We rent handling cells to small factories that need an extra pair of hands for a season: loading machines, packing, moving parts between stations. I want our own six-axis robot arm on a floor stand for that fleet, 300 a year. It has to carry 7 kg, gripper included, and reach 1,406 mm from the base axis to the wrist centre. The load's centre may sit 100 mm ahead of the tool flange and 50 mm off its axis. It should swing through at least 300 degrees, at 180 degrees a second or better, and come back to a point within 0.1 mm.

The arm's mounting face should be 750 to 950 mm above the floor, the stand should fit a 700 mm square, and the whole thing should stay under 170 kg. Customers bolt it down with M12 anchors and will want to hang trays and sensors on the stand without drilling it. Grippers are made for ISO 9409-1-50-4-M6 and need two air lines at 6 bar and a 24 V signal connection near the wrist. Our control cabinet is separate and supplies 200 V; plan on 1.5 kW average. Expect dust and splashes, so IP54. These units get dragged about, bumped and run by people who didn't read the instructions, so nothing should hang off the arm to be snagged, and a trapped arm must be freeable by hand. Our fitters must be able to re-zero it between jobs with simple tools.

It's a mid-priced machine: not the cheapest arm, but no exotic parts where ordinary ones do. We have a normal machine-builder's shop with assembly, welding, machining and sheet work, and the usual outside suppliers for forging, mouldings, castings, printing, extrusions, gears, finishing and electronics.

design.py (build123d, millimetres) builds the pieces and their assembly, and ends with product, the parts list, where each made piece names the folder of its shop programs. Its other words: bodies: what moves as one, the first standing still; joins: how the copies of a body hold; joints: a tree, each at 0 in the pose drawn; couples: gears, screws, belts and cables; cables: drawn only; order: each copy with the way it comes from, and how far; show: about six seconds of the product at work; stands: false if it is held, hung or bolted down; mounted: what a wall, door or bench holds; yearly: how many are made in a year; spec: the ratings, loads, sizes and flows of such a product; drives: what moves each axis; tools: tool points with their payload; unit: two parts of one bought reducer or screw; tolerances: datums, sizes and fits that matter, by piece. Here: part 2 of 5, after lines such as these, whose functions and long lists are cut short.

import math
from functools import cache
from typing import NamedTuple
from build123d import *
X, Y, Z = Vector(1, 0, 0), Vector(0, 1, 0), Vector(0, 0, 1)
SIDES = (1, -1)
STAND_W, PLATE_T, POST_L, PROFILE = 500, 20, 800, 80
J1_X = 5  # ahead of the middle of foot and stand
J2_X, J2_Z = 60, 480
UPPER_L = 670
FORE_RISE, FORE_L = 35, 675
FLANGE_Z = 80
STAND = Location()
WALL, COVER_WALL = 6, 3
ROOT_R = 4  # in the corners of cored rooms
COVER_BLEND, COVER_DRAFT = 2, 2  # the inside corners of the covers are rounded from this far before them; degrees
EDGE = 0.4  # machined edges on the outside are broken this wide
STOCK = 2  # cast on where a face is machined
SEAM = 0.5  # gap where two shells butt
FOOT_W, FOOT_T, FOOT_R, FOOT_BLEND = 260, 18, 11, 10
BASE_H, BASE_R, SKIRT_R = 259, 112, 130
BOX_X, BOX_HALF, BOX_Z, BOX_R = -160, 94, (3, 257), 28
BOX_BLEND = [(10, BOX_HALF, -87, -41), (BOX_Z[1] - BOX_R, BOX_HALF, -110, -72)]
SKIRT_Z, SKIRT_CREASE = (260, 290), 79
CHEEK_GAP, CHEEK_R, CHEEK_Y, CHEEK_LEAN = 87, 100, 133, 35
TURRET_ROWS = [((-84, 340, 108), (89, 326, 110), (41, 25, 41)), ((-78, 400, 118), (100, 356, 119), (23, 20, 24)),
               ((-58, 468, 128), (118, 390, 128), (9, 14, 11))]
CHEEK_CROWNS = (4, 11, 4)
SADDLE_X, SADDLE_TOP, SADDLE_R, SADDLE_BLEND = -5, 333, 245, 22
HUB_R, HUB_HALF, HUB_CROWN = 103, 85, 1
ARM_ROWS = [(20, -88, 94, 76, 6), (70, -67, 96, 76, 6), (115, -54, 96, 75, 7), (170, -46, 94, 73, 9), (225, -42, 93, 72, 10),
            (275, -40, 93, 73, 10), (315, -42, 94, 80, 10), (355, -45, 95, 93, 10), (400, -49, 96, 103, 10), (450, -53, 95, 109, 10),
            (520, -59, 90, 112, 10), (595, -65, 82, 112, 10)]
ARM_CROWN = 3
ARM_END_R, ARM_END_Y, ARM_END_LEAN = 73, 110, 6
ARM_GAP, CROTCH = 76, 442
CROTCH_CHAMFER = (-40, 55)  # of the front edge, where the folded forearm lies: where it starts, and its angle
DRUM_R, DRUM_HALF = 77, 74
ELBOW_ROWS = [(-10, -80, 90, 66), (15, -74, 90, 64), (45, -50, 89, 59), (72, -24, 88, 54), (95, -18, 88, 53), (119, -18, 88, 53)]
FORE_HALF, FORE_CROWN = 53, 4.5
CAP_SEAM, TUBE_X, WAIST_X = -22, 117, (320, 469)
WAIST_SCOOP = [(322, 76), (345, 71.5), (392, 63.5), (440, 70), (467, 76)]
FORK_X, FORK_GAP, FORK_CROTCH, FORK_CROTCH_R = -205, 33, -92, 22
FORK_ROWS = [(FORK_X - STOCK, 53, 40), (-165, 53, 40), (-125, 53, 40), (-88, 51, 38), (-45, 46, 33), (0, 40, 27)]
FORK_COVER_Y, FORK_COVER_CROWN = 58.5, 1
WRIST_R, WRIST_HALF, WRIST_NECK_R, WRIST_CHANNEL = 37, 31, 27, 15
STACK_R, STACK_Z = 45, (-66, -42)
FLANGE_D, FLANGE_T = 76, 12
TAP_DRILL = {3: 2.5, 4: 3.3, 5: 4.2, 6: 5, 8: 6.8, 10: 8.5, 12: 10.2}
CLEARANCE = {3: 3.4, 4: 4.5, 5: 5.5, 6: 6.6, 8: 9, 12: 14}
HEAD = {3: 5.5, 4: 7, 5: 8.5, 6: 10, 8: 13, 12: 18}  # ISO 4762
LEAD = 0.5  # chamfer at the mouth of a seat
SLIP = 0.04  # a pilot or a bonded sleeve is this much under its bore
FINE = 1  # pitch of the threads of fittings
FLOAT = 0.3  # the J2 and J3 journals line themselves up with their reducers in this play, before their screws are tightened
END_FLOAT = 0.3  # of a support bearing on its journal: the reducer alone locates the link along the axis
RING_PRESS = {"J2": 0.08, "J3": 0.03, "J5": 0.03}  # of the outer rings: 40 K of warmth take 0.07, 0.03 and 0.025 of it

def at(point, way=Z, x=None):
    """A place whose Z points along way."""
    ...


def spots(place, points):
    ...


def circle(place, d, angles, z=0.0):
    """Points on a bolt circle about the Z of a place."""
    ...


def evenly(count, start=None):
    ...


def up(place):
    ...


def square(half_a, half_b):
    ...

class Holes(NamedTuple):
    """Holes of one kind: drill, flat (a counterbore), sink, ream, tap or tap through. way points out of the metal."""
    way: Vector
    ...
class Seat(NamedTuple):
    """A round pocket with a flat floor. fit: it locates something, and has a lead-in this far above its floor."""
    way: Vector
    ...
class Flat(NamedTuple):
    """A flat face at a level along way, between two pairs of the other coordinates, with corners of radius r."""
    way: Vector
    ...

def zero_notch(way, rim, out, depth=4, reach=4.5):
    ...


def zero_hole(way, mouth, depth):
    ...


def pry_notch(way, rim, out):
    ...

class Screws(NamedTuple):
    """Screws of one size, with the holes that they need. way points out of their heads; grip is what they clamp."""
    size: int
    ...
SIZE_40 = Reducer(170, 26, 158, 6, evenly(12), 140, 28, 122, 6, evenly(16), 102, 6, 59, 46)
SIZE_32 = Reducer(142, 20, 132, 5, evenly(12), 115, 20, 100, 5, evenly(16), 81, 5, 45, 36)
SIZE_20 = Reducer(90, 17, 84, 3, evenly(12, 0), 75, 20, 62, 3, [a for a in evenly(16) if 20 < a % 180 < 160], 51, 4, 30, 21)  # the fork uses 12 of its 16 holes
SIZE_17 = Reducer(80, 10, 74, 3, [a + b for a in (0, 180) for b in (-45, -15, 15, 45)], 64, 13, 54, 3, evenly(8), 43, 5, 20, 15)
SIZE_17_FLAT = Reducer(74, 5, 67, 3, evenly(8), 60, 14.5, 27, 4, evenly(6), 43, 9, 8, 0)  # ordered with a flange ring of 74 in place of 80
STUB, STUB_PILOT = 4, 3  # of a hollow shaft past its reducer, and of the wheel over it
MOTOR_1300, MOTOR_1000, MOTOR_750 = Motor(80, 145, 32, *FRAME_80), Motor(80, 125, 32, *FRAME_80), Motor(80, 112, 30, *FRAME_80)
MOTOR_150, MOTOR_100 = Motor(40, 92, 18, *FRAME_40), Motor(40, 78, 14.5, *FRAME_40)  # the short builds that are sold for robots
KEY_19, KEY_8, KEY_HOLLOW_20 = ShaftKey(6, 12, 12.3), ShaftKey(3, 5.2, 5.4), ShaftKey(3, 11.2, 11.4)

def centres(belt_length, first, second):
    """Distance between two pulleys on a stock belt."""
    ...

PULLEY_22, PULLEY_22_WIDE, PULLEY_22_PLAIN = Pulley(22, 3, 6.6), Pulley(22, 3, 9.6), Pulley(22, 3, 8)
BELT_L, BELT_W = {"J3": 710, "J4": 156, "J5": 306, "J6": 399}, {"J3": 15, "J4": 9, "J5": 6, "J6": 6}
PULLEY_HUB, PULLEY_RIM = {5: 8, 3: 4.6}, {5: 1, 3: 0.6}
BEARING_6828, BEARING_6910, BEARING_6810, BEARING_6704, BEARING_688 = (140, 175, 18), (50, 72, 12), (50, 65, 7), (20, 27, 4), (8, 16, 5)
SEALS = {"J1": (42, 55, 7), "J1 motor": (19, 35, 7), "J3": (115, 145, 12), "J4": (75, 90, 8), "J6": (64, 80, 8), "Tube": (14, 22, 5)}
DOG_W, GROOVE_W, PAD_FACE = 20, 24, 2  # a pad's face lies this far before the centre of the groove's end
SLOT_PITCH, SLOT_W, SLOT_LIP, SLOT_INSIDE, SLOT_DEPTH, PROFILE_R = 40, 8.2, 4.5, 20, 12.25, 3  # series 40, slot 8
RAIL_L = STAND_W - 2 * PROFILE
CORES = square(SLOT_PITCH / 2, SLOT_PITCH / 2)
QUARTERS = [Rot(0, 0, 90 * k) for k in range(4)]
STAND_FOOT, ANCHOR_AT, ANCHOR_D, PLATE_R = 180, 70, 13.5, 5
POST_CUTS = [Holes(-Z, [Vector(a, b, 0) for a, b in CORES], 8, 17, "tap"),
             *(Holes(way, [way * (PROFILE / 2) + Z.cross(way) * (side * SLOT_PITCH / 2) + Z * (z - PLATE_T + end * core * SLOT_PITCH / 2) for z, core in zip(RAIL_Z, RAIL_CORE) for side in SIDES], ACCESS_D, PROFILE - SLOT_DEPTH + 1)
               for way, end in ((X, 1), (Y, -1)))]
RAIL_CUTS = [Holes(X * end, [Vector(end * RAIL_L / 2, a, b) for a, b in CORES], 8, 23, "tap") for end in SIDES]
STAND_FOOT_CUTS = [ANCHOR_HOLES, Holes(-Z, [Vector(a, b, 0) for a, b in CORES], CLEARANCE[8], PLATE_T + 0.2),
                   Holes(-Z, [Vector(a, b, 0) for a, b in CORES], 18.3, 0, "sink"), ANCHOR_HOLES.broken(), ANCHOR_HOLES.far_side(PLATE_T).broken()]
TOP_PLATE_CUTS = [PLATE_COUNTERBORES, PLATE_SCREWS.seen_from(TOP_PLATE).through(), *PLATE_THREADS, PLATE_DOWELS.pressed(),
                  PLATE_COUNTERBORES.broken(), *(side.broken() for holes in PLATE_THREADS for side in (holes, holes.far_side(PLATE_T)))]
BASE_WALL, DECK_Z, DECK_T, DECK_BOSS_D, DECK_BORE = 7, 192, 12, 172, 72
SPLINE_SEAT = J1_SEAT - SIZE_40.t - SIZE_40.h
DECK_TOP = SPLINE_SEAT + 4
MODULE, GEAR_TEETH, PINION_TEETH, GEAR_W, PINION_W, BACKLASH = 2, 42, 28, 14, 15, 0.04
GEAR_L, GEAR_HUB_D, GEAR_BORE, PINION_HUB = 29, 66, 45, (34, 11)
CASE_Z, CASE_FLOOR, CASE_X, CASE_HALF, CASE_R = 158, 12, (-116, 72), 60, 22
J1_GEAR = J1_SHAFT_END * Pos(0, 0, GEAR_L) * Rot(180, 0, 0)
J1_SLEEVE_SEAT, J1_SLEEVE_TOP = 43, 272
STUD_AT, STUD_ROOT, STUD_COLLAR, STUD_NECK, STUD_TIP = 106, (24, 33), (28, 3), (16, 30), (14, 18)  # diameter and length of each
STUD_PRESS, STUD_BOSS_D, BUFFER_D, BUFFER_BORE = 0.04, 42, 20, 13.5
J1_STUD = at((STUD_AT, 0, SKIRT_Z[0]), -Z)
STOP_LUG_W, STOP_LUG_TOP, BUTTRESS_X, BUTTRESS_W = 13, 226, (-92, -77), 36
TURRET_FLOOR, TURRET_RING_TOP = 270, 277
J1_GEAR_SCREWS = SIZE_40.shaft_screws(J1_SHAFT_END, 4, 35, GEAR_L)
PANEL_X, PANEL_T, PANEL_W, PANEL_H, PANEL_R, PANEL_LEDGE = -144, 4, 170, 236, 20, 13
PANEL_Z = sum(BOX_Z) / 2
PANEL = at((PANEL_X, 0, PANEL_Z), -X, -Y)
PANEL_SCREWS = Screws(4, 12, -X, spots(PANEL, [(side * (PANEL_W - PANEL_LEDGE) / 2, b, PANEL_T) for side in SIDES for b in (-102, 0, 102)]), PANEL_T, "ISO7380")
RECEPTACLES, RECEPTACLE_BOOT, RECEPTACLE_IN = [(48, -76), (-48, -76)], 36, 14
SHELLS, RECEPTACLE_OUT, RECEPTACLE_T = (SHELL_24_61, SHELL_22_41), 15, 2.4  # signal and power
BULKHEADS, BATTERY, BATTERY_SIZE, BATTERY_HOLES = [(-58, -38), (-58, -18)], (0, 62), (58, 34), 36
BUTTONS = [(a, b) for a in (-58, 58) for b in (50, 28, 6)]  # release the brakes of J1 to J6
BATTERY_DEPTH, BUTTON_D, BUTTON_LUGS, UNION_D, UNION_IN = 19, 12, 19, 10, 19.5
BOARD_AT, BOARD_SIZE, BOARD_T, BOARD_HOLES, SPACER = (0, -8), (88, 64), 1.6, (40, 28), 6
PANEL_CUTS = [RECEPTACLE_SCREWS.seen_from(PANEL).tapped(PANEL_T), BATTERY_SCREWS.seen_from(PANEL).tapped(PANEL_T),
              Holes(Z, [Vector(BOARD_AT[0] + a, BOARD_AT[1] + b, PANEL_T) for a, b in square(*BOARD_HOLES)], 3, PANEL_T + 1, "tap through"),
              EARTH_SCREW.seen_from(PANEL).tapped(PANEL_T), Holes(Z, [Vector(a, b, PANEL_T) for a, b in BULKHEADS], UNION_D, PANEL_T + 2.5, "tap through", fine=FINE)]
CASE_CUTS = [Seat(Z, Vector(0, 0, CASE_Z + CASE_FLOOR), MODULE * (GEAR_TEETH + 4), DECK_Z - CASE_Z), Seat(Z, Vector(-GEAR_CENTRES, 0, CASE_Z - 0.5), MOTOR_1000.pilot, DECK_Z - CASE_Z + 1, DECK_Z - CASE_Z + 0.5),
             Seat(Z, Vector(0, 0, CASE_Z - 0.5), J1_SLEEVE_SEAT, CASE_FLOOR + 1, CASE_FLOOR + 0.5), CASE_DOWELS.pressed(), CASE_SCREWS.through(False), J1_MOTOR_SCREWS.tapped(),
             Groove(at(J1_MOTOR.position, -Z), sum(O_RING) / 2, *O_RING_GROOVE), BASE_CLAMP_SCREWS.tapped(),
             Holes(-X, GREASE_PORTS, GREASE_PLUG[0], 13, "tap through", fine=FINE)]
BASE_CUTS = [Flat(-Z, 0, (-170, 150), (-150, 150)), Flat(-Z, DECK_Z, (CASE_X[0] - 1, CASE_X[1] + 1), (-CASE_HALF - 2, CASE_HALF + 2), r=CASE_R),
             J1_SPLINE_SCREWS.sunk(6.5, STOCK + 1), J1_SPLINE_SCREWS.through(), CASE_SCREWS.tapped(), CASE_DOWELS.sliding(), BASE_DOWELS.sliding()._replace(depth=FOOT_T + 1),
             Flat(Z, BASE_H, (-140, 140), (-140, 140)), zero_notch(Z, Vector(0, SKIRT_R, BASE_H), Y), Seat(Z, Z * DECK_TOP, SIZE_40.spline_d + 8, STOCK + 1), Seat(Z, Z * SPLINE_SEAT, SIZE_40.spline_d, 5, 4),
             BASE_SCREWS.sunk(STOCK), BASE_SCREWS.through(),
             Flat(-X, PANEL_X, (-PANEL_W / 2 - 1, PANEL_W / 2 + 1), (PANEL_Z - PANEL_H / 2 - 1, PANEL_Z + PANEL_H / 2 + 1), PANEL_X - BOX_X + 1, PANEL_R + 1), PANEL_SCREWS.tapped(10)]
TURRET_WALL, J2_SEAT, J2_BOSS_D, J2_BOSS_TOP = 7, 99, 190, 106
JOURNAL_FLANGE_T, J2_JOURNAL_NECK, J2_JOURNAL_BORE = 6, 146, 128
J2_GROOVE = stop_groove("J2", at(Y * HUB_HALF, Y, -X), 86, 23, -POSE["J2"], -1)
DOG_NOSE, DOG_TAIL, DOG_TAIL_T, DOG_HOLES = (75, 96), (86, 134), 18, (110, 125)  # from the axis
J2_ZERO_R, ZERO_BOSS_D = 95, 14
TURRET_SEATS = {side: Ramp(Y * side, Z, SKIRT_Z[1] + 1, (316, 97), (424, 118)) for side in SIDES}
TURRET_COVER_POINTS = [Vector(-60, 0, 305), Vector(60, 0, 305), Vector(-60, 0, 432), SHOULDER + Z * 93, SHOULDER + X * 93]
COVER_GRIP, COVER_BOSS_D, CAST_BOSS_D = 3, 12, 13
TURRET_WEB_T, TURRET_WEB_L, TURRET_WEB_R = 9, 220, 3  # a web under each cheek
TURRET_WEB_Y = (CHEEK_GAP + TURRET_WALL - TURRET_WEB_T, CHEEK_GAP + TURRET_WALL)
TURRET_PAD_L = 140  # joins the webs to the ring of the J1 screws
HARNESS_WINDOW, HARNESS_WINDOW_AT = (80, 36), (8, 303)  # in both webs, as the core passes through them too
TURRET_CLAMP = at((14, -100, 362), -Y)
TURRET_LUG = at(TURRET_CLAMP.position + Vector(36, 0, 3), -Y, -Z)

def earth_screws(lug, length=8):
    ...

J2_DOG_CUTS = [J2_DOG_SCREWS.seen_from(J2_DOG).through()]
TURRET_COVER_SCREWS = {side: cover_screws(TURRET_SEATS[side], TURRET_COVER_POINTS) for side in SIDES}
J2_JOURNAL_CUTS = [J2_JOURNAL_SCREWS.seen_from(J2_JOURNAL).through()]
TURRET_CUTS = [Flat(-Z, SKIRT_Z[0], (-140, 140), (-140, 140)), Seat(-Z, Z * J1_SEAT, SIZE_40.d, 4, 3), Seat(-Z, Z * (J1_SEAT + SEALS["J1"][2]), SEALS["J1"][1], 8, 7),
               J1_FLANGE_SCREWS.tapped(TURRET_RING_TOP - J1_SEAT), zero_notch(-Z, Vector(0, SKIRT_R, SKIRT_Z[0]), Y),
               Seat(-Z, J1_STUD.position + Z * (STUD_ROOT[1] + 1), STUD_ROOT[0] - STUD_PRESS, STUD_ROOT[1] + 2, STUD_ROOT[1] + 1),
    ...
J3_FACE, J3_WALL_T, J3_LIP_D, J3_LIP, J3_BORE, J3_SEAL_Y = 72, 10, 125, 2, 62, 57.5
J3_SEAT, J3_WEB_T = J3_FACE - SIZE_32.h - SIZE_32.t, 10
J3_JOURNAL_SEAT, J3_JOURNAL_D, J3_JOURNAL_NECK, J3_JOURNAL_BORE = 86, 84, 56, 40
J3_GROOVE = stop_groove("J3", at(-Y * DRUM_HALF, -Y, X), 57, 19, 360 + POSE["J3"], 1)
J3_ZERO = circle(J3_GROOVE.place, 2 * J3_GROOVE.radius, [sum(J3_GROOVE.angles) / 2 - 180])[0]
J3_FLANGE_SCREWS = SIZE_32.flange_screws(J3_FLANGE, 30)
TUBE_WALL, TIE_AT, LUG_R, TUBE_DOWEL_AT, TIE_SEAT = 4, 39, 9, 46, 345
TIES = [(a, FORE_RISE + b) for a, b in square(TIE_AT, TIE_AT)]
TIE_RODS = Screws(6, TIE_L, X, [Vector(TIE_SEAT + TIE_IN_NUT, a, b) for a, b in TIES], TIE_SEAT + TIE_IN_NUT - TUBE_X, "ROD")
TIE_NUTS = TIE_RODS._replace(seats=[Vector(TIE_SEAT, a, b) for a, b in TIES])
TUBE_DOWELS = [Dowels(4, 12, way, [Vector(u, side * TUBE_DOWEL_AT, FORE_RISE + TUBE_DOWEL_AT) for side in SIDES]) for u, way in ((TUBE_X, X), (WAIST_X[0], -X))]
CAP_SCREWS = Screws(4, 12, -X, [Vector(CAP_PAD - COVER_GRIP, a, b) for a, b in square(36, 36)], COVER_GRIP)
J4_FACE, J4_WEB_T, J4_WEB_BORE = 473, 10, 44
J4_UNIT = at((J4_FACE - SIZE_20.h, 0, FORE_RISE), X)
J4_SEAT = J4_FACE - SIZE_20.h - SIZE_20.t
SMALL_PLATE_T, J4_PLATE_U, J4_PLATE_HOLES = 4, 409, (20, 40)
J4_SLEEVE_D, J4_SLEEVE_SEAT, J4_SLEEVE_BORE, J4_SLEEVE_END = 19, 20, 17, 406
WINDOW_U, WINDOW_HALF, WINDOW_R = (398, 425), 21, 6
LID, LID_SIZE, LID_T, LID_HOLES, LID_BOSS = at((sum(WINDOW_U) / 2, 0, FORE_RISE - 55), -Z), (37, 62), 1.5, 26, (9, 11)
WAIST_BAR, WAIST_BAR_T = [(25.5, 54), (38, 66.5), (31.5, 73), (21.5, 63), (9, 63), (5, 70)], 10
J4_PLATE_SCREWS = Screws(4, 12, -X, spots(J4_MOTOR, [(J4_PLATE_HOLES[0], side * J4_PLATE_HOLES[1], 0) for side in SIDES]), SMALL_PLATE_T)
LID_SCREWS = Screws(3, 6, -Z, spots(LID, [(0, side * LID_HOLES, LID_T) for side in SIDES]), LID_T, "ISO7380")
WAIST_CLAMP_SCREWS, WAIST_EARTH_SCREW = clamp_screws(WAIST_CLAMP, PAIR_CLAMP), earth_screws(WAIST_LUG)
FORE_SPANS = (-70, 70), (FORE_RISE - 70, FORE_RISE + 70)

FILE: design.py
ELBOW_CUTS = [Flat(-Y, -DRUM_HALF, (-90, 90), (-90, 90)), Seat(-Y, -Y * (DRUM_HALF - BEARING_6910[2]), BEARING_6910[1] - RING_PRESS["J3"], BEARING_6910[2] + 1, BEARING_6910[2]), J3_GROOVE, zero_hole(-Y, J3_ZERO, 8),
              Flat(Y, DRUM_HALF, (-90, 90), (-90, 90)), Seat(Y, Y * J3_SEAL_Y, SEALS["J3"][1], DRUM_HALF - J3_SEAL_Y + 1, DRUM_HALF - J3_SEAL_Y),
              Seat(Y, Y * J3_SEAT, SIZE_32.d, J3_SEAL_Y - J3_SEAT + 1, J3_SEAL_Y - J3_SEAT), J3_FLANGE_SCREWS.tapped(J3_WEB_T),
              Flat(X, TUBE_X, *FORE_SPANS), TIE_RODS.tapped(), TUBE_DOWELS[0].pressed(), CAP_SCREWS.sunk(STOCK)._replace(mouths=[p + X * (COVER_GRIP - STOCK) for p in CAP_SCREWS.seats], d=14), CAP_SCREWS.tapped()]
WAIST_CUTS = [Flat(X, WAIST_X[1], *FORE_SPANS), Seat(X, Vector(J4_SEAT, 0, FORE_RISE), SIZE_20.d, WAIST_X[1] - J4_SEAT + 1, WAIST_X[1] - J4_SEAT), TIE_NUTS.sunk(WAIST_X[1] - TIE_SEAT),
              Flat(-X, WAIST_X[0], *FORE_SPANS), Holes(-X, [Vector(WAIST_X[0], a, b) for a, b in TIES], CLEARANCE[6], TIE_SEAT - WAIST_X[0] + 0.5), TUBE_DOWELS[1].pressed(),
              Holes(-X, circle(J4_UNIT, SIZE_20.circle, SIZE_20.angles, -SIZE_20.t - J4_WEB_T), 3, J4_WEB_T + 1, "tap through", 0.5),
              Holes(-X, [p + X * (SMALL_PLATE_T - STOCK) for p in J4_PLATE_SCREWS.seats], 12, STOCK, "flat", 0.5), J4_PLATE_SCREWS.tapped(),
              WAIST_CLAMP_SCREWS.tapped(WAIST_BAR_T), WAIST_EARTH_SCREW.tapped(WAIST_BAR_T), zero_notch(X, Vector(WAIST_X[1], 0, FORE_RISE - FORE_HALF - FORE_CROWN), -Z),
              Flat(-Z, LID.position.Z, *((middle - size / 2 - SEAM, middle + size / 2 + SEAM) for middle, size in zip(LID.position, LID_SIZE)), 4, WINDOW_R),
              Flat(-Z, LID.position.Z + 4, WINDOW_U, (-WINDOW_HALF, WINDOW_HALF), 5, WINDOW_R), LID_SCREWS.tapped()]

# ================================================================ J5 and J6: fork and wrist
FORK_SEAT, FORK_DECK, FORK_BACK_T, WRIST_COVER_WALL, WRIST_BOSS_D = 48, 41, 10, 2, 10
J4_SPLINE = Pos(-FORE_L, 0, -FORE_RISE) * J4_UNIT
J4_SLEEVE = at((FORK_X + FORK_BACK_T + STOCK, 0, 0), -X)
BUSH_BORE, BUSH_L, BUSH_AT = 15, 10, 2
WRIST_MOTOR_W = -27.5
WRIST_CENTRES = {joint: centres(BELT_L[joint], PULLEY_22, PULLEY_22) for joint in ("J5", "J6")}
WRIST_SIDE = {"J5": -1, "J6": 1}
WRIST_MOTORS = {joint: at((-math.sqrt(WRIST_CENTRES[joint] ** 2 - WRIST_MOTOR_W ** 2), side * FORK_DECK, WRIST_MOTOR_W), Y * side, Z) for joint, side in WRIST_SIDE.items()}
# The motors' pulleys end flush with their shafts and have no flanges, so that they clear the covers and the belts slide on.
WRIST_PULLEY_Y = FORK_DECK + MOTOR_100.shaft_length - PULLEY_22_PLAIN.width
FAR_PULLEY_Y = 48  # the pulleys on the J5 axis have flanges and no hub
WRIST_BELT_Y = FAR_PULLEY_Y + PULLEY_RIM[3] + PULLEY_22.width / 2
WRIST_PLATE_HOLES, FORK_BAR = (30, 11), (-6, 8)
FORK_POCKET = (FORK_X + FORK_BACK_T + 7.5, FORK_CROTCH - 3), (-49, 48)
WRIST_COVER_POINTS = [Vector(u, 0, side * w) for u, w in ((-199, 44), (-82, 42)) for side in SIDES]
J5_SEAT = 38.5
J5_FLANGE = at(-Y * J5_SEAT, Y)
J5_FACE, GEAR_ROOM_HALF, GEAR_ROOM_D = J5_SEAT - SIZE_17_FLAT.h, 17, 36
CARTRIDGE = at(Y * WRIST_HALF, Y)
CARTRIDGE_L, CARTRIDGE_PILOT, CARTRIDGE_RIM_D = 13.5, 8, 53
J5_BEARING_Y, PINION_BEARING_TOP = WRIST_HALF + 5, 12.5
MITRE_MODULE, MITRE_TEETH, MITRE_FACE = 1.25, 24, 6
PINION_BACK, WHEEL_BACK, WHEEL_STEP = 23, 36, 27  # from the apex
PINION_SHAFT_Y, PINION_KEY_L = (14.5, FAR_PULLEY_Y + PULLEY_22_PLAIN.width), 8
J6_UNIT = at((0, 0, FLANGE_T + SIZE_17.h - FLANGE_Z), -Z)
J6_SEAT = FLANGE_T + SIZE_17.h + SIZE_17.t - FLANGE_Z
TOOL = at((0, 0, -FLANGE_Z), -Z)
TOOL_CIRCLE, TOOL_BOSS, TOOL_RECESS, TOOL_PIN = 50, (63, 6), (31.5, 6), 6  # ISO 9409-1-50-4-M6
TOOL_TUBE, TOOL_TUBE_TOP = (14, 12), 30
SOCKET_D, SOCKET_IN = 12, 12
SOCKET_AT, AIR_PORTS, PORT_W = (-142, -24), [(-170, -3), (-170, 17)], 55
NOSE_TIP, NOSE_WALL, NOSE_BORE, NOSE_SCREW_W = (-67, 12), 2.5, 18, 44
FORK_LUG = at((FORK_X + FORK_BACK_T, 0, 20), X, Y)
J5_ZERO = Vector(-25, 0, -27)

J4_SPLINE_SCREWS = SIZE_20.spline_screws(J4_SPLINE, 14, FORK_X + FORK_BACK_T + FORE_L - J4_FACE)
WRIST_MOTOR_SCREWS = {joint: MOTOR_100.screws(place, 10) for joint, place in WRIST_MOTORS.items()}
WRIST_PLATE_SCREWS = {joint: Screws(3, 10, up(place), spots(place, [(WRIST_PLATE_HOLES[0], side * WRIST_PLATE_HOLES[1], SMALL_PLATE_T) for side in SIDES]), SMALL_PLATE_T) for joint, place in WRIST_MOTORS.items()}
WRIST_COVER_SCREWS = {side: Screws(3, 10, Y * side, [p + Y * (side * (FORK_SEAT + COVER_GRIP)) for p in WRIST_COVER_POINTS], COVER_GRIP) for side in SIDES}
J5_FLANGE_SCREWS = SIZE_17_FLAT.flange_screws(J5_FLANGE, 10, from_back=True)
J5_SPLINE_SCREWS = SIZE_17_FLAT.spline_screws(J5_FLANGE, 8, 3)
CARTRIDGE_SCREWS = Screws(3, 20, Y, circle(CARTRIDGE, 43, evenly(4), CARTRIDGE_L), CARTRIDGE_L)
J6_FLANGE_SCREWS = SIZE_17.flange_screws(J6_UNIT, 16)
J6_SPLINE_SCREWS = SIZE_17.spline_screws(J6_UNIT, 14, 8)
NOSE_SCREWS = Screws(3, 10, X, [Vector(FORK_CROTCH + COVER_GRIP, side * 7, NOSE_SCREW_W) for side in SIDES], COVER_GRIP)
FORK_EARTH_SCREW = earth_screws(FORK_LUG, 6)
TOOL_EARTH_SCREW = Screws(4, 5, Z, [Vector(-155, -10, PORT_W + 1)], 0, "ISO7380")
CARTRIDGE_CUTS = [CARTRIDGE_SCREWS.seen_from(CARTRIDGE).through()]
TOOL_FACE_HOLES = [J6_SPLINE_SCREWS.seen_from(TOOL).sunk(FLANGE_T - 8), Holes(Z, circle(STAND, TOOL_CIRCLE, evenly(4)), 6, FLANGE_T + 2, "tap through"),
                   Holes(Z, circle(STAND, TOOL_CIRCLE, [0]), TOOL_PIN, 7, "ream")]
TOOL_FLANGE_CUTS = [*TOOL_FACE_HOLES, J6_SPLINE_SCREWS.seen_from(TOOL).through(), *(holes.broken() for holes in TOOL_FACE_HOLES),
                    zero_notch(Z, Vector(-FLANGE_D / 2, 0, -TOOL_BOSS[1]), -X, 2.5, 3)]
FORK_CUTS = [*(cut for joint, side in WRIST_SIDE.items() for cut in (
                 Flat(Y * side, side * FORK_SEAT, (FORK_X - 20, 60), (-70, 70)), Flat(Y * side, side * FORK_DECK, FORK_POCKET[0], (FORK_POCKET[1][0], FORK_BAR[1] + 3), 8, 3),
                 *(Flat(Y * side, -side, (FORK_X + FORK_BACK_T, FORK_X + FORK_BACK_T + 14), span, FORK_SEAT + 2, 6) for span in ((-40, FORK_BAR[0]), (FORK_BAR[1], 40))),  # seats of the J4 screws
                 WRIST_PLATE_SCREWS[joint].tapped(FORK_DECK - FORK_GAP), WRIST_COVER_SCREWS[side].tapped(),
                 pry_notch(Y * side, Vector(-150, side * FORK_SEAT, -FORE_HALF - 1), -Z))),
             Seat(-Y, J5_FLANGE.position, SIZE_17_FLAT.d, 10, FORK_SEAT - J5_SEAT), Seat(-Y, -Y * (FORK_GAP - 1), SIZE_17_FLAT.spline_d + 1, 7), J5_FLANGE_SCREWS.tapped(J5_SEAT - FORK_GAP),
             Seat(Y, Y * J5_BEARING_Y, BEARING_6810[1] - RING_PRESS["J5"], 13, FORK_SEAT - J5_BEARING_Y), Seat(Y, Y * (FORK_GAP - 1), SIZE_17_FLAT.spline_d + 1, 5),
             zero_hole(Y, J5_ZERO + Y * FORK_SEAT, FORK_SEAT - FORK_GAP + 0.5),
             Flat(-X, FORK_X, (-70, 70), (-70, 70)), Seat(-X, X * (J4_FACE - FORE_L), SIZE_20.spline_d, 4, 3), Seat(-X, J4_SLEEVE.position + X, J4_SLEEVE_SEAT, J4_SPLINE_SCREWS.grip + STOCK + 2, J4_SPLINE_SCREWS.grip + STOCK + 1), J4_SPLINE_SCREWS.through(False),
             Holes(-X, [Vector(J4_FACE - FORE_L, 0, FORK_LUG.position.Z)], 4, J4_SPLINE_SCREWS.grip + 1.5, "tap through"), zero_notch(-X, Vector(FORK_X, 0, -FORE_HALF - FORE_CROWN), -Z),
             NOSE_SCREWS.tapped(), Holes(Z, [TOOL_EARTH_SCREW.seats[0] + Z * 2], 9, 2, "flat"), TOOL_EARTH_SCREW.tapped(6),
             Holes(Z, [Vector(*SOCKET_AT, PORT_W + 3)], 18, 3, "flat"), Holes(Z, [Vector(*SOCKET_AT, PORT_W)], SOCKET_D, 12, "tap through", fine=FINE),
             Holes(Z, [Vector(*p, PORT_W + 3) for p in AIR_PORTS], 15, 3, "flat"), Holes(Z, [Vector(*p, PORT_W) for p in AIR_PORTS], UNION_D, 12, "tap through", fine=FINE)]
WRIST_BODY_CUTS = [*(Flat(Y * side, side * WRIST_HALF, (-60, 60), (STACK_Z[1], 50), 16) for side in SIDES),
                   Seat(Y, -Y * GEAR_ROOM_HALF, GEAR_ROOM_D, WRIST_HALF + GEAR_ROOM_HALF + 1, WRIST_HALF + GEAR_ROOM_HALF), J5_SPLINE_SCREWS.sunk(4), J5_SPLINE_SCREWS.through(), CARTRIDGE_SCREWS.tapped(),
                   zero_hole(Y, J5_ZERO + Y * WRIST_HALF, 6),
                   Seat(-Y, -Y * J5_FACE, SIZE_17_FLAT.spline_d, 8, WRIST_HALF - J5_FACE),
                   Flat(-Z, STACK_Z[0], (-60, 60), (-60, 60)), Seat(-Z, Z * J6_SEAT, SIZE_17.d, J6_SEAT - STACK_Z[0] + 1, J6_SEAT - STACK_Z[0]), Seat(-Z, -Z * 8, 33, 38), J6_FLANGE_SCREWS.tapped(),
                   zero_notch(-Z, Vector(-STACK_R, 0, STACK_Z[0]), -X, 2.5, 2.5),
                   Seat(Z, Z * (TOOL_TUBE_TOP - 6), SEALS["Tube"][1], 20), Holes(Z, [Z * (TOOL_TUBE_TOP - 6)], TOOL_TUBE[0] + 1, 10)]


# ================================================================ sculpted bodies
def section(origin, across, corners, crowns, wall=0.0, blend=0.0):
    """An outline of arcs, symmetric about Y = 0. corners: (along `across`, half width), low to high; crowns: how far
    the low face, each side face and the high face bulge. With wall: the room inside it. With blend: each corner is rounded
    from this far before it."""
    points = [Vector(a, y) for a, y in corners] + [Vector(a, -y) for a, y in reversed(corners)]
    bulges = [*crowns[1:], *reversed(crowns[:-1])]
    middles, normals = [], []
    for start, end, bulge in zip(points, points[1:] + points[:1], bulges):
        out = Z.cross(end - start).normalized()
        turn = math.degrees(2 * math.atan(2 * bulge / (end - start).length))
        middles.append((start + end) / 2 + out * (bulge - wall))
        normals.append((out.rotate(Axis.Z, turn), out.rotate(Axis.Z, -turn)))
    meets = [(normals[k - 1][1], normals[k][0]) for k in range(len(points))]
    points = [p - (a + b) * (wall / (1 + a.dot(b))) for p, (a, b) in zip(points, meets)]
    spot = lambda p: Vector(origin) + across * p.X + Y * p.Y
    sides = [Edge.make_three_point_arc(spot(a), spot(m), spot(b)) if bulge else Edge.make_line(spot(a), spot(b))
             for a, m, b, bulge in zip(points, middles, points[1:] + points[:1], bulges)]
    if blend:
        sides = [side.trim(blend / side.length, 1 - blend / side.length) for side in sides]
        sides = [edge for a, b in zip(sides, sides[1:] + sides[:1]) for edge in (a, Edge.make_spline([a @ 1, b @ 0], [a % 1, b % 0]))]
    return Wire(sides)


def round_end(outline, centre, across, onward):
    """Closes a limb: half of its last section turned about the Y axis through centre."""
    half = Face(outline).split(Plane(centre, z_dir=across), keep=Keep.TOP)
    return Solid.revolve(half, 180, Axis(centre, across.cross(onward)))


def leaning(degrees, way):
    return way.rotate(Axis.Y, degrees)


def slab(x, y, z):
    """A box between the given pairs of coordinates."""
    x, y, z = sorted(x), sorted(y), sorted(z)
    return Solid.make_box(x[1] - x[0], y[1] - y[0], z[1] - z[0], Plane((x[0], y[0], z[0])))


def rod(start, way, d, length):
    return Solid.make_cylinder(d / 2, length, Plane(start, z_dir=way))


def cross_rod(x, z, d, y0, y1):
    """A cylinder along Y."""
    return rod((x, min(y0, y1), z), Y, d, abs(y1 - y0))


def rounded(room):
    """A cored room with a radius at its rims."""
    return room.fillet(ROOT_R, [edge for edge in room.edges() if edge.is_closed])


def cone_r(z):
    """Radius of the base at a height."""
    foot = FOOT_T + FOOT_BLEND
    return BASE_R + (SKIRT_R - BASE_R) * (z - foot) / (BASE_H - foot)


def cone(z0, z1, wall=0.0):
    return Solid.make_cone(cone_r(z0) - wall, cone_r(z1) - wall, z1 - z0, Plane((0, 0, z0)))


def box_section(z, half, leaves, meets, sunk=0.6):
    """The rear box at a height, with its blends, which run out just under the cone's skin."""
    end = math.sqrt((cone_r(z) - sunk) ** 2 - meets ** 2)
    sides = [Edge.make_tangent_arc((leaves, s * half, z), X, (meets, s * end, z)) for s in SIDES]
    line = lambda a, b: Edge.make_line((*a, z), (*b, z))
    return Wire([line((BOX_X, half), (leaves, half)), sides[0], line((meets, end), (meets, -end)), sides[1],
                 line((leaves, -half), (BOX_X, -half)), line((BOX_X, -half), (BOX_X, half))])


@cache
def base_skin():
    shoulder_z, _, leaves, meets = BOX_BLEND[1]
    with BuildPart() as skin:
        with BuildSketch(Plane.XZ):
            with BuildLine():
                top = FOOT_T + FOOT_BLEND
                Polyline((BASE_R, top), (cone_r(BASE_H + STOCK), BASE_H + STOCK), (0, BASE_H + STOCK), (0, 0), (BASE_R + FOOT_BLEND, 0), (BASE_R + FOOT_BLEND, FOOT_T))
                RadiusArc((BASE_R + FOOT_BLEND, FOOT_T), (BASE_R, top), FOOT_BLEND * 1.1)
            make_face()
        revolve(axis=Axis.Z)
        with BuildSketch(Plane.XY.offset(-STOCK)):
            with Locations((-J1_X, 0)):
                RectangleRounded(FOOT_W, FOOT_W, FOOT_R)
        extrude(amount=FOOT_T + STOCK)
        add(Solid.make_loft([box_section(*row) for row in BOX_BLEND], ruled=True))
        shoulders = [(math.sin(math.radians(a)), 1 - math.cos(math.radians(a))) for a in (0, 20, 40, 60, 80)]
        add(Solid.make_loft([box_section(shoulder_z + BOX_R * up, BOX_HALF - BOX_R * inward, leaves - 8 * inward, meets - 36 * inward) for up, inward in shoulders]))
        add(slab((BOX_X, -100), (-BOX_HALF, BOX_HALF), (BOX_Z[0], BOX_BLEND[0][0])))
        with BuildSketch(Plane.YZ.offset(-J1_X - FOOT_W / 2)):  # the foot's blend runs on along the box
            with Locations((0, FOOT_T + FOOT_BLEND / 2 - 1)):
                Rectangle(2 * (BOX_HALF + FOOT_BLEND) - 1, FOOT_BLEND)
            with Locations(*((side * (BOX_HALF + FOOT_BLEND - 0.2), FOOT_T + FOOT_BLEND + 0.2) for side in SIDES)):
                Circle(FOOT_BLEND, mode=Mode.SUBTRACT)
        extrude(amount=FOOT_W / 2 - 30)
    return skin.part


@cache
def turret_skin(wall=0.0, blend=0.0):
    half = math.sqrt(SKIRT_R ** 2 - SKIRT_CREASE ** 2)
    ends = SKIRT_R - SKIRT_CREASE
    skirt = [section((0, 0, z), X, [(-SKIRT_CREASE, half), (SKIRT_CREASE, half)], (ends, SKIRT_R - half, ends), wall, blend) for z in (SKIRT_Z[0] - STOCK, SKIRT_Z[1])]
    rows = []
    for (x0, z0, y0), (x1, z1, y1), crowns in TURRET_ROWS:
        run = Vector(x1 - x0, 0, z1 - z0)
        rows.append(section((x0, 0, z0), run.normalized(), [(0, y0), (run.length, y1)], crowns, wall, blend))
    centre, across = Vector(J2_X, 0, J2_Z), leaning(CHEEK_LEAN, X)
    last = section(centre, across, [(-CHEEK_R, CHEEK_Y), (CHEEK_R, CHEEK_Y)], CHEEK_CROWNS, wall, blend)
    with BuildPart() as skin:
        add(Solid.make_loft([skirt[1], *rows, last]))
        add(Solid.extrude(Face(skirt[0]), Z * (SKIRT_Z[1] - SKIRT_Z[0] + STOCK)))
        add(round_end(last, centre, across, leaning(CHEEK_LEAN, Z)))
    return skin.part


def saddle(wall=0.0):
    """The gap between the turret's cheeks, over its arched floor."""
    centre = Vector(SADDLE_X, 0, SADDLE_TOP - SADDLE_R)
    with BuildPart() as gap:
        with BuildSketch(Plane(centre, x_dir=Y, z_dir=leaning(-50, X))):
            with Locations((0, SADDLE_R - wall)):
                RectangleRounded(2 * (CHEEK_GAP + wall), 400, SADDLE_BLEND + wall, align=(Align.CENTER, Align.MIN))
        revolve(axis=Axis(centre, Y), revolution_arc=100)
    return gap.part


@cache
def arm_skin(wall=0.0, blend=0.0):
    rows = [section((s, 0, 0), Z, [(front, half), (rear, half)], (ARM_CROWN, crown, ARM_CROWN), wall, blend) for s, front, rear, half, crown in ARM_ROWS]
    centre, across = X * UPPER_L, leaning(ARM_END_LEAN, Z)
    last = section(centre, across, [(-ARM_END_R, ARM_END_Y), (ARM_END_R, ARM_END_Y)], (ARM_CROWN, ARM_ROWS[-1][4], ARM_CROWN), wall, blend)
    with BuildPart() as skin:
        add(Solid.make_loft([*rows, last]))
        add(round_end(last, centre, across, leaning(ARM_END_LEAN, X)))
    return skin.part


def hub_barrel():
    half = HUB_HALF + STOCK
    with BuildPart() as hub:
        with BuildSketch():
            with BuildLine():
                Polyline((-HUB_R, half), (0, half), (0, -half), (-HUB_R, -half))
                ThreePointArc((-HUB_R, -half), (-HUB_R - HUB_CROWN, 0), (-HUB_R, half))
            make_face()
        revolve(axis=Axis.Y)
    return hub.part


def crotch(wall=0.0):
    """The gap of the upper arm's fork."""
    with BuildPart() as gap:
        with BuildSketch():
            with Locations((CROTCH + 200, 0)):
                SlotOverall(2 * (200 + wall), 2 * (ARM_GAP + wall))
        extrude(amount=130, both=True)
        start, angle = CROTCH_CHAMFER
        with BuildSketch(Plane.XY.offset(start + wall / 2)):
            with Locations((CROTCH + 200, 0)):
                SlotOverall(2 * (200 + wall), 2 * (ARM_GAP + wall) - 8)
        extrude(amount=70, dir=leaning(angle, -Z))
    return gap.part


@cache
def elbow_skin(wall=0.0, blend=0.0):
    crowns = (FORE_CROWN,) * 3
    rows = [section((u, 0, 0), Z, [(low, half), (high, half)], crowns, wall, blend) for u, low, high, half in ELBOW_ROWS]
    u, low, high, _ = ELBOW_ROWS[0]
    with BuildPart() as skin:
        add(Solid.make_loft(rows))
        add(round_end(rows[0], Vector(u, 0, (low + high) / 2), Z, -X))
    return skin.part


def forearm_section(u, wall=0.0):
    return Face(section((u, 0, FORE_RISE), Z, [(-FORE_HALF, FORE_HALF), (FORE_HALF, FORE_HALF)], (FORE_CROWN,) * 3, wall))


def waist_skin(wall=0.0, past=STOCK):
    rear, front = WAIST_X[0] - past, WAIST_X[1] + past
    scoop = [(u, r - wall) for u, r in WAIST_SCOOP]
    with BuildPart() as skin:
        extrude(forearm_section(rear, wall), amount=front - rear, dir=X)
        with BuildSketch(Plane.XY.offset(FORE_RISE)):
            with BuildLine():
                Spline(*scoop)
                Polyline(scoop[-1], (front + 1, scoop[-1][1]), (front + 1, 0), (rear - 1, 0), (rear - 1, scoop[0][1]), scoop[0])
            make_face()
        revolve(axis=Axis(Z * FORE_RISE, X), mode=Mode.INTERSECT)
    return skin.part


@cache
def fork_skin(wall=0.0, blend=0.0):
    rows = [section((u, 0, 0), Z, [(-high, FORE_HALF), (-face, FORK_COVER_Y), (face, FORK_COVER_Y), (high, FORE_HALF)],
                    (FORE_CROWN * high / FORE_HALF, 0, FORK_COVER_CROWN, 0, FORE_CROWN * high / FORE_HALF), wall, blend) for u, high, face in FORK_ROWS]
    with BuildPart() as skin:
        add(Solid.make_loft(rows))
        add(round_end(rows[-1], Vector(), Z, X))
    return skin.part


# ================================================================ made pieces
def machine(cuts):
    """Takes the machined features off the piece that is being built."""
    for cut in cuts:
        add(cut.solids(), mode=Mode.SUBTRACT, clean=False)


def turned(profile):
    """A solid of revolution about Z from (radius, z) points."""
    return Solid.revolve(Face(Wire.make_polygon([(r, 0, z) for r, z in profile])), 360, Axis.Z)


# ---------------------------------------------------------------- stand
def profile_outlines():
    """The 80 x 80 profile, with eight slots: its outline, and its voids."""
    face, quarter = PROFILE / 2, lambda points: [p for k in range(4) for p in ((v.X, v.Y) for v in spots(QUARTERS[k], points))]
    slot = [(face, SLOT_W / 2), (face - SLOT_LIP, SLOT_W / 2), (face - SLOT_LIP, SLOT_INSIDE / 2), (face - SLOT_LIP - 2.5, SLOT_INSIDE / 2), (face - SLOT_DEPTH, 4.75)]
    slots = [(a, side * SLOT_PITCH / 2 + flank * b) for side in (-1, 1) for flank in (-1, 1) for a, b in slot[::-flank]]
    corner = [(face - PROFILE_R * (1 - math.cos(math.radians(a))), face - PROFILE_R * (1 - math.sin(math.radians(a)))) for a in (0, 22.5, 45, 67.5, 90)]
    middle = [(25.5, -13.5), (32, -7), (face - 3, -7), (face - 3, 7), (32, 7), (25.5, 13.5), (13.5, 13.5)]
    pockets = [[(a * 35 + u, b * 35 + v) for u, v in ((-2, -2), (2, -2), (2, 2), (-2, 2))] for a, b in square(1, 1)]
    return quarter(slots + corner), [quarter(middle), *pockets]


def profile_section():
    outline, voids = profile_outlines()
    with BuildSketch() as profile:
        Polygon(*outline, align=None)
        for void in voids:
            Polygon(*void, align=None, mode=Mode.SUBTRACT)
        with Locations(*CORES):
            Circle(TAP_DRILL[8] / 2, mode=Mode.SUBTRACT)
    return profile.sketch

def make_post():
    with BuildPart() as post:
        extrude(profile_section(), amount=POST_L, dir=Z)
        machine(POST_CUTS)
    return post.part


def make_rail():
    with BuildPart() as rail:
        with BuildSketch(Plane.YZ):
            add(profile_section())
        extrude(amount=RAIL_L / 2, both=True)
        machine(RAIL_CUTS)
    return rail.part


def stand_foot_blank():
    with BuildPart() as foot:
        with BuildSketch():
            RectangleRounded(STAND_FOOT, STAND_FOOT, PLATE_R)
        extrude(amount=PLATE_T)
    return foot.part


def make_stand_foot():
    with BuildPart() as foot:
        add(stand_foot_blank())
        chamfer(foot.faces().filter_by(Axis.Z).edges(), EDGE)
        machine(STAND_FOOT_CUTS)
    return foot.part


def top_plate_blank():
    with BuildPart() as plate:
        with BuildSketch():
            RectangleRounded(STAND_W, STAND_W, PLATE_R)
        extrude(amount=-PLATE_T)
    return plate.part


def make_top_plate():
    with BuildPart() as plate:
        add(top_plate_blank())
        chamfer(plate.faces().filter_by(Axis.Z).edges(), EDGE)
        machine(TOP_PLATE_CUTS)
    return plate.part


# ---------------------------------------------------------------- base
@cache
def base_casting():
    inside = BOX_HALF - BASE_WALL
    with BuildPart() as room:
        with BuildSketch(Plane.YZ.offset(PANEL_X + 10)):
            with Locations((0, PANEL_Z + 5)):
                RectangleRounded(2 * inside, BOX_Z[1] - BOX_Z[0] - 2 * BASE_WALL - 10, BOX_R - BASE_WALL)
        extrude(amount=84)
        add(cone(DECK_Z - STOCK, BASE_H + 5, 1), mode=Mode.SUBTRACT)
        add(rounded(cone(-10, DECK_Z - STOCK, BASE_WALL)))
        with BuildSketch(Plane.XY.offset(-STOCK - 1)):  # lets the motor and gear case in
            with Locations((-88, 0)):
                RectangleRounded(80, 148, 16)
        extrude(amount=30)
        with BuildSketch(Plane.YZ.offset(BOX_X - 1)):
            with Locations((0, PANEL_Z)):
                RectangleRounded(PANEL_W - 2 * STOCK, PANEL_H - 2 * STOCK, PANEL_R - STOCK)
        extrude(amount=PANEL_X - STOCK - BOX_X + 1)
        with BuildSketch(Plane.YZ.offset(BOX_X)):
            with Locations((0, PANEL_Z)):
                RectangleRounded(PANEL_W - 2 * PANEL_LEDGE, PANEL_H - 2 * PANEL_LEDGE, PANEL_R - PANEL_LEDGE)
        extrude(amount=PANEL_X + 10.5 - BOX_X)
    with BuildPart() as base:
        add(base_skin())
        add(room.part, mode=Mode.SUBTRACT)
        add(rounded(cone(DECK_Z + DECK_T, BASE_H + 10, BASE_WALL)), mode=Mode.SUBTRACT)
        with BuildSketch(Plane.XY.offset(DECK_Z + DECK_T - 1)):
            Circle(DECK_BOSS_D / 2)
        extrude(amount=DECK_TOP + STOCK - DECK_Z - DECK_T + 1)
        for span, wide in (((1 - cone_r(DECK_Z), BUTTRESS_X[1] - 1), STOP_LUG_W), (BUTTRESS_X, BUTTRESS_W)):  # the stop's lug stands between the wall and a buttress
            add(slab(span, (-wide / 2, wide / 2), (DECK_Z + DECK_T - 1, STOP_LUG_TOP)))
        add(rod(Z * (SPLINE_SEAT + STOCK), Z, SIZE_40.spline_d - 2 * STOCK, 10), mode=Mode.SUBTRACT)
        add(rod(Z * (DECK_Z - 5), Z, DECK_BORE, 30), mode=Mode.SUBTRACT)
    return base.part


def make_base():
    with BuildPart() as base:
        add(base_casting())
        machine(BASE_CUTS)
    return base.part


def gear_case_blank():
    with BuildPart() as case:
        with BuildSketch(Plane.XY.offset(CASE_Z)):
            with Locations((sum(CASE_X) / 2, 0)):
                RectangleRounded(CASE_X[1] - CASE_X[0], 2 * CASE_HALF, CASE_R)
        extrude(amount=DECK_Z - CASE_Z)
    return case.part


def make_gear_case():
    with BuildPart() as case:
        add(gear_case_blank())
        machine(CASE_CUTS)
    return case.part


def spur_outline(teeth):
    """Involute teeth of 20 degrees, the first on +X."""
    pitch, pressure = MODULE * teeth / 2, math.radians(20)
    base, tip, root = pitch * math.cos(pressure), pitch + MODULE, pitch - 1.25 * MODULE
    involute = lambda r: math.tan(math.acos(base / r)) - math.acos(base / r)
    half = lambda r: (math.pi * MODULE / 2 - BACKLASH) / (2 * pitch) + involute(pitch) - involute(max(r, base))
    point = lambda r, a: Vector(r * math.cos(a), r * math.sin(a))
    radii = [root + 0.3 * MODULE + (tip - root - 0.3 * MODULE) * k / 4 for k in range(5)]
    edges = []
    for k in range(teeth):
        middle, foot = math.tau * k / teeth, half(radii[0]) + 0.2 * MODULE / root
        rising, falling = ([point(r, middle + side * half(r)) for r in radii[::-side]] for side in (-1, 1))
        edges += [Edge.make_line(point(root, middle - foot), rising[0]), Edge.make_spline(rising), Edge.make_line(rising[-1], falling[0]), Edge.make_spline(falling),
                  Edge.make_line(falling[-1], point(root, middle + foot)), Edge.make_line(point(root, middle + foot), point(root, middle + math.tau / teeth - foot))]
    return Face(Wire(edges))


GEAR_BLANK = [(GEAR_BORE / 2 + LEAD, 0), (MODULE * (GEAR_TEETH + 2) / 2, 0), (MODULE * (GEAR_TEETH + 2) / 2, GEAR_W), (GEAR_HUB_D / 2, GEAR_W), (GEAR_HUB_D / 2, GEAR_L + STUB_PILOT - LEAD),
              (GEAR_HUB_D / 2 - LEAD, GEAR_L + STUB_PILOT), (SIZE_40.shaft / 2 + LEAD, GEAR_L + STUB_PILOT), (SIZE_40.shaft / 2, GEAR_L + STUB_PILOT - LEAD), (SIZE_40.shaft / 2, GEAR_L), (GEAR_BORE / 2, GEAR_L), (GEAR_BORE / 2, LEAD)]
GEAR_CUTS = [J1_GEAR_SCREWS.seen_from(J1_GEAR).through()]
PINION_L = PINION_HUB[1] + PINION_W
PINION_BLANK = [(MOTOR_1000.shaft / 2 + LEAD, 0), (PINION_HUB[0] / 2 - LEAD, 0), (PINION_HUB[0] / 2, LEAD), (PINION_HUB[0] / 2, PINION_HUB[1]), (MODULE * (PINION_TEETH + 2) / 2, PINION_HUB[1]),
                (MODULE * (PINION_TEETH + 2) / 2, PINION_L), (MOTOR_1000.shaft / 2 + LEAD, PINION_L), (MOTOR_1000.shaft / 2, PINION_L - LEAD), (MOTOR_1000.shaft / 2, LEAD)]
PINION_SET_SCREW = Holes(X, [Vector(PINION_HUB[0] / 2, 0, PINION_HUB[1] / 2)], 5, 8, "tap through")


def make_j1_gear():
    with BuildPart() as gear:
        add(turned(GEAR_BLANK))
        extrude(Face(Wire.make_circle(MODULE * GEAR_TEETH), [spur_outline(GEAR_TEETH).outer_wire()]), amount=GEAR_W, dir=Z, mode=Mode.SUBTRACT)
        machine(GEAR_CUTS)
    return gear.part


def make_j1_pinion():
    with BuildPart() as pinion:
        add(turned(PINION_BLANK))
        extrude(Face(Wire.make_circle(MODULE * PINION_TEETH), [spur_outline(PINION_TEETH).outer_wire()]), amount=PINION_L, dir=Z, mode=Mode.SUBTRACT)
        add(KEY_19.keyway(0, PINION_L), mode=Mode.SUBTRACT)
        machine([PINION_SET_SCREW])
    return pinion.part


def sleeve_profile(d, bore, seat, seat_l, length):
    """A cable sleeve with a head under z = 0 and a bonded seat above it. The cone under its head stops on the bore's edge."""
    r, inside, fit, head = d / 2, bore / 2, (seat - SLIP) / 2, seat / 2 + 2
    return [(inside + 1, -3), (head - LEAD, -3), (head, LEAD - 3), (head, -LEAD), (fit + LEAD, -LEAD), (fit, 0), (fit, seat_l - 1), (r, seat_l),
            (r, length - 1), (r - 0.3, length), (inside + 0.3, length), (inside, length - 0.3), (inside, -2)]


J1_SLEEVE_PROFILE = sleeve_profile(SEALS["J1"][0], 38, J1_SLEEVE_SEAT, CASE_FLOOR, J1_SLEEVE_TOP - CASE_Z)
J4_SLEEVE_PROFILE = sleeve_profile(J4_SLEEVE_D, J4_SLEEVE_BORE, J4_SLEEVE_SEAT, J4_SPLINE_SCREWS.grip + STOCK, FORE_L + J4_SLEEVE.position.X - J4_SLEEVE_END)


def make_j1_sleeve():
    with BuildPart() as sleeve:
        add(turned(J1_SLEEVE_PROFILE))
    return sleeve.part


def stud_profile():
    """z = 0 is the turret's underside."""
    (root, sunk), (collar, shoulder), (neck, tip) = ((STUD_ROOT[0] / 2, STUD_ROOT[1]), (STUD_COLLAR[0] / 2, STUD_COLLAR[1]), (STUD_NECK[0] / 2, STUD_TIP[0] / 2))
    step, end = shoulder + STUD_NECK[1], shoulder + STUD_NECK[1] + STUD_TIP[1]
    return [(0, -sunk), (root - 1, -sunk), (root, 1 - sunk), (root, 0), (collar, 0), (collar, shoulder), (neck + 2, shoulder), (neck, shoulder + 4), (neck, step), (tip, step), (tip, end - 1), (tip - 1, end), (0, end)]


def make_j1_stop_stud():
    with BuildPart() as stud:
        add(turned(stud_profile()))
    return stud.part


def panel_outline():
    with BuildSketch() as outline:
        RectangleRounded(PANEL_W, PANEL_H, PANEL_R)
        for spot, shell in zip(RECEPTACLES, SHELLS):
            with Locations(spot):
                Circle(shell.d / 2 + 0.25, mode=Mode.SUBTRACT)
        with Locations(*BUTTONS):
            Circle(BUTTON_D / 2 + 0.15, mode=Mode.SUBTRACT)
        with Locations(BATTERY):
            RectangleRounded(BATTERY_SIZE[0] + 1, BATTERY_SIZE[1] + 1, 3, mode=Mode.SUBTRACT)
        with Locations(*((p.X, p.Y) for p in PANEL_SCREWS.seen_from(PANEL).seats)):
            Circle(CLEARANCE[4] / 2, mode=Mode.SUBTRACT)
    return outline.sketch


def make_connector_plate():
    with BuildPart() as plate:
        extrude(panel_outline(), amount=PANEL_T, dir=Z)
        machine(PANEL_CUTS)
    return plate.part


def make_board():
    with BuildPart() as board:
        with BuildSketch():
            Rectangle(*BOARD_SIZE)
            with Locations(*square(*BOARD_HOLES)):
                Circle(1.6, mode=Mode.SUBTRACT)
        extrude(amount=BOARD_T)
    return board.part


# ---------------------------------------------------------------- turret
@cache
def turret_web():
    """Carries a cheek's wall on from the saddle to the floor, and is rounded into both."""
    inside, outside = TURRET_WEB_Y
    half, top = TURRET_WEB_L / 2, SADDLE_TOP + SADDLE_BLEND + TURRET_WALL
    with BuildPart() as web:
        add(slab((-half, half), TURRET_WEB_Y, (SKIRT_Z[0], top)))
        add([saddle(TURRET_WALL), slab((-half, half), (0, SKIRT_R), (SKIRT_Z[0], TURRET_FLOOR))])
        add(slab((-half, half), (0, SKIRT_R), (SKIRT_Z[0], top)), mode=Mode.INTERSECT)
        roots = web.edges().filter_by_position(Axis.Y, inside - 1, outside + 1).filter_by_position(Axis.Z, TURRET_FLOOR - 1, top - 1)
        fillet(roots.filter_by(lambda edge: edge.length > half), TURRET_WEB_R)
        with BuildSketch(Plane.XZ.offset(-outside)):
            with Locations(HARNESS_WINDOW_AT):
                SlotOverall(*HARNESS_WINDOW)
        extrude(amount=TURRET_WEB_T, mode=Mode.SUBTRACT)
        fillet(web.edges(Select.LAST).filter_by(Plane.XZ), TURRET_WEB_R)
    return web.part


@cache
def turret_casting():
    with BuildPart() as room:
        add(turret_skin(TURRET_WALL))
        add(saddle(TURRET_WALL), mode=Mode.SUBTRACT)
        add(slab((-150, 150), (-150, 150), (0, TURRET_FLOOR)), mode=Mode.SUBTRACT)
        add([turret_web(), turret_web().mirror(Plane.XZ)], mode=Mode.SUBTRACT)
        with BuildSketch(Plane.XY.offset(TURRET_FLOOR - 1)):  # bosses for the J1 screws and the seal
            Circle(SIZE_40.circle / 2 + 9)
            Rectangle(TURRET_PAD_L, sum(TURRET_WEB_Y))
            Circle(SIZE_40.circle / 2 - 9, mode=Mode.SUBTRACT)
            Circle(SEALS["J1"][1] / 2 + 7)
        extrude(amount=TURRET_RING_TOP - TURRET_FLOOR + 1, mode=Mode.SUBTRACT)
        add([rod(J1_STUD.position, Z, STUD_BOSS_D, 60), cross_rod(J2_X, J2_Z, J2_BOSS_D, -J2_BOSS_TOP, J2_BOSS_TOP)], mode=Mode.SUBTRACT)
        add(cross_rod(J2_X, J2_Z - J2_ZERO_R, ZERO_BOSS_D, -J2_BOSS_TOP, -CHEEK_GAP), mode=Mode.SUBTRACT)
        add(slab((J2_X - 14, J2_X + 14), (CHEEK_GAP - 4, J2_SEAT + STOCK), (J2_Z - DOG_TAIL[1] - 1, J2_Z - DOG_TAIL[0])), mode=Mode.SUBTRACT)
        for side in SIDES:
            add([cross_rod(p.X, p.Z, CAST_BOSS_D, side * 82, side * 150) for p in TURRET_COVER_POINTS], mode=Mode.SUBTRACT)
        clamp = TURRET_CLAMP.position
        add(slab((clamp.X - 10, TURRET_LUG.position.X + 7), (clamp.Y, -CHEEK_GAP), (clamp.Z - 8, clamp.Z + 10)), mode=Mode.SUBTRACT)
        add(rod(TURRET_LUG.position, -Y, 10, STOCK), mode=Mode.SUBTRACT)  # faced bare for the earth lug
    with BuildPart() as turret:
        add(turret_skin())
        add(saddle(), mode=Mode.SUBTRACT)
        add(room.part, mode=Mode.SUBTRACT)
        add([seat.beyond(STOCK, STOCK + 1, -2) for seat in TURRET_SEATS.values()], mode=Mode.SUBTRACT)
        add(cross_rod(J2_X, J2_Z, SIZE_40.spline_d - STOCK, -150, 150), mode=Mode.SUBTRACT)
        add([cross_rod(J2_X, J2_Z, SIZE_40.d - 2 * STOCK, side * (J2_SEAT + STOCK), side * 150) for side in SIDES], mode=Mode.SUBTRACT)
        add(rod(Z * 250, Z, SEALS["J1"][0] + 4, 35), mode=Mode.SUBTRACT)
    return turret.part


def make_turret():
    with BuildPart() as turret:
        add(turret_casting())
        machine(TURRET_CUTS)
    return turret.part


def boss_cone(point, way, d, length, draft=1.0):
    """Widens by its draft along way."""
    return Solid.make_cone(d / 2, d / 2 + length * math.tan(math.radians(draft)), length, Plane(point, z_dir=way))


def cover_pins(screws):
    """Counterbores and screw holes of a moulded cover, with room for the scatter of its shrinkage."""
    hole, head = (screws.size + 1) / 2, HEAD[screws.size] / 2 + 0.6
    profile = [(0, -screws.grip), (hole, -screws.grip), (hole + 0.1, 0), (head, 0), (head + 0.7, 40), (0, 40)]
    return [turned(profile).moved(place) for place in screws.places()]


def side_cover(skin, seat, screws, wall=COVER_WALL, boss=COVER_BOSS_D, under=5):
    """A moulded shell: the skin outside a seat, closed at its start, with a boss for each screw. Its room starts this far under the seat."""
    with BuildPart() as room:
        add(skin(wall, COVER_BLEND))
        add(seat.beyond(-under, SEAM + wall - under * math.tan(math.radians(COVER_DRAFT)), COVER_DRAFT), mode=Mode.INTERSECT)
        end_wall = room.faces().sort_by(Axis((0, 0, 0), seat.along))[0]
        fillet([edge for edge in end_wall.edges() if edge.center().dot(seat.way) > seat.low[1] - under + 0.1], wall / 2)
        add([boss_cone(p - screws.way * 9, screws.way, boss, 50) for p in screws.seats], mode=Mode.SUBTRACT)
    with BuildPart() as cover:
        add(skin())
        add(seat.beyond(0, SEAM, COVER_DRAFT), mode=Mode.INTERSECT)
        add(room.part, mode=Mode.SUBTRACT)
        add(cover_pins(screws), mode=Mode.SUBTRACT)
    return cover.part


def make_turret_drive_cover():
    return side_cover(turret_skin, TURRET_SEATS[1], TURRET_COVER_SCREWS[1])


def make_turret_cable_cover():
    return side_cover(turret_skin, TURRET_SEATS[-1], TURRET_COVER_SCREWS[-1])


def journal_profile(flange, neck, neck_l, bearing, bore):
    """A hollow journal: its flange under z = 0, then a neck and the seat of a bearing."""
    seat, shoulder, end, t = bearing[0] / 2, neck_l - END_FLOAT, neck_l + bearing[2], JOURNAL_FLANGE_T
    return [(bore / 2 + 2, -t), (flange / 2 - LEAD, -t), (flange / 2, LEAD - t), (flange / 2, -LEAD), (flange / 2 - LEAD, 0), (neck / 2, 0), (neck / 2, shoulder - LEAD), (neck / 2 - LEAD, shoulder),
            (seat, shoulder), (seat, end - 1), (seat - 1, end), (bore / 2 + 2, end), (bore / 2, end - 2), (bore / 2, 2 - t)]


J2_JOURNAL_PROFILE = journal_profile(SIZE_40.d - FLOAT, J2_JOURNAL_NECK, J2_SEAT - HUB_HALF, BEARING_6828, J2_JOURNAL_BORE)
J3_JOURNAL_PROFILE = journal_profile(J3_JOURNAL_D, J3_JOURNAL_NECK - FLOAT, J3_JOURNAL_SEAT - DRUM_HALF, BEARING_6910, J3_JOURNAL_BORE)


def make_j2_journal():
    with BuildPart() as journal:
        add(turned(J2_JOURNAL_PROFILE))
        machine(J2_JOURNAL_CUTS)
    return journal.part


def dog_outline():
    """X runs out from the J2 axis, Y along it."""
    tip, top = HUB_HALF - J2_GROOVE.depth + 1, J2_SEAT + DOG_TAIL_T
    with BuildSketch() as outline:
        Polygon((DOG_NOSE[0], tip), (DOG_NOSE[1], tip), (DOG_NOSE[1], J2_SEAT), (DOG_TAIL[1], J2_SEAT), (DOG_TAIL[1], top), (DOG_TAIL[0], top), (DOG_TAIL[0], J2_SEAT - 1), (DOG_NOSE[0], J2_SEAT - 1), align=None)
        fillet(outline.vertices(), 1.5)
    return outline.sketch


def make_j2_stop_dog():
    with BuildPart() as dog:
        extrude(dog_outline(), amount=DOG_W / 2, both=True)
        machine(J2_DOG_CUTS)
    return dog.part
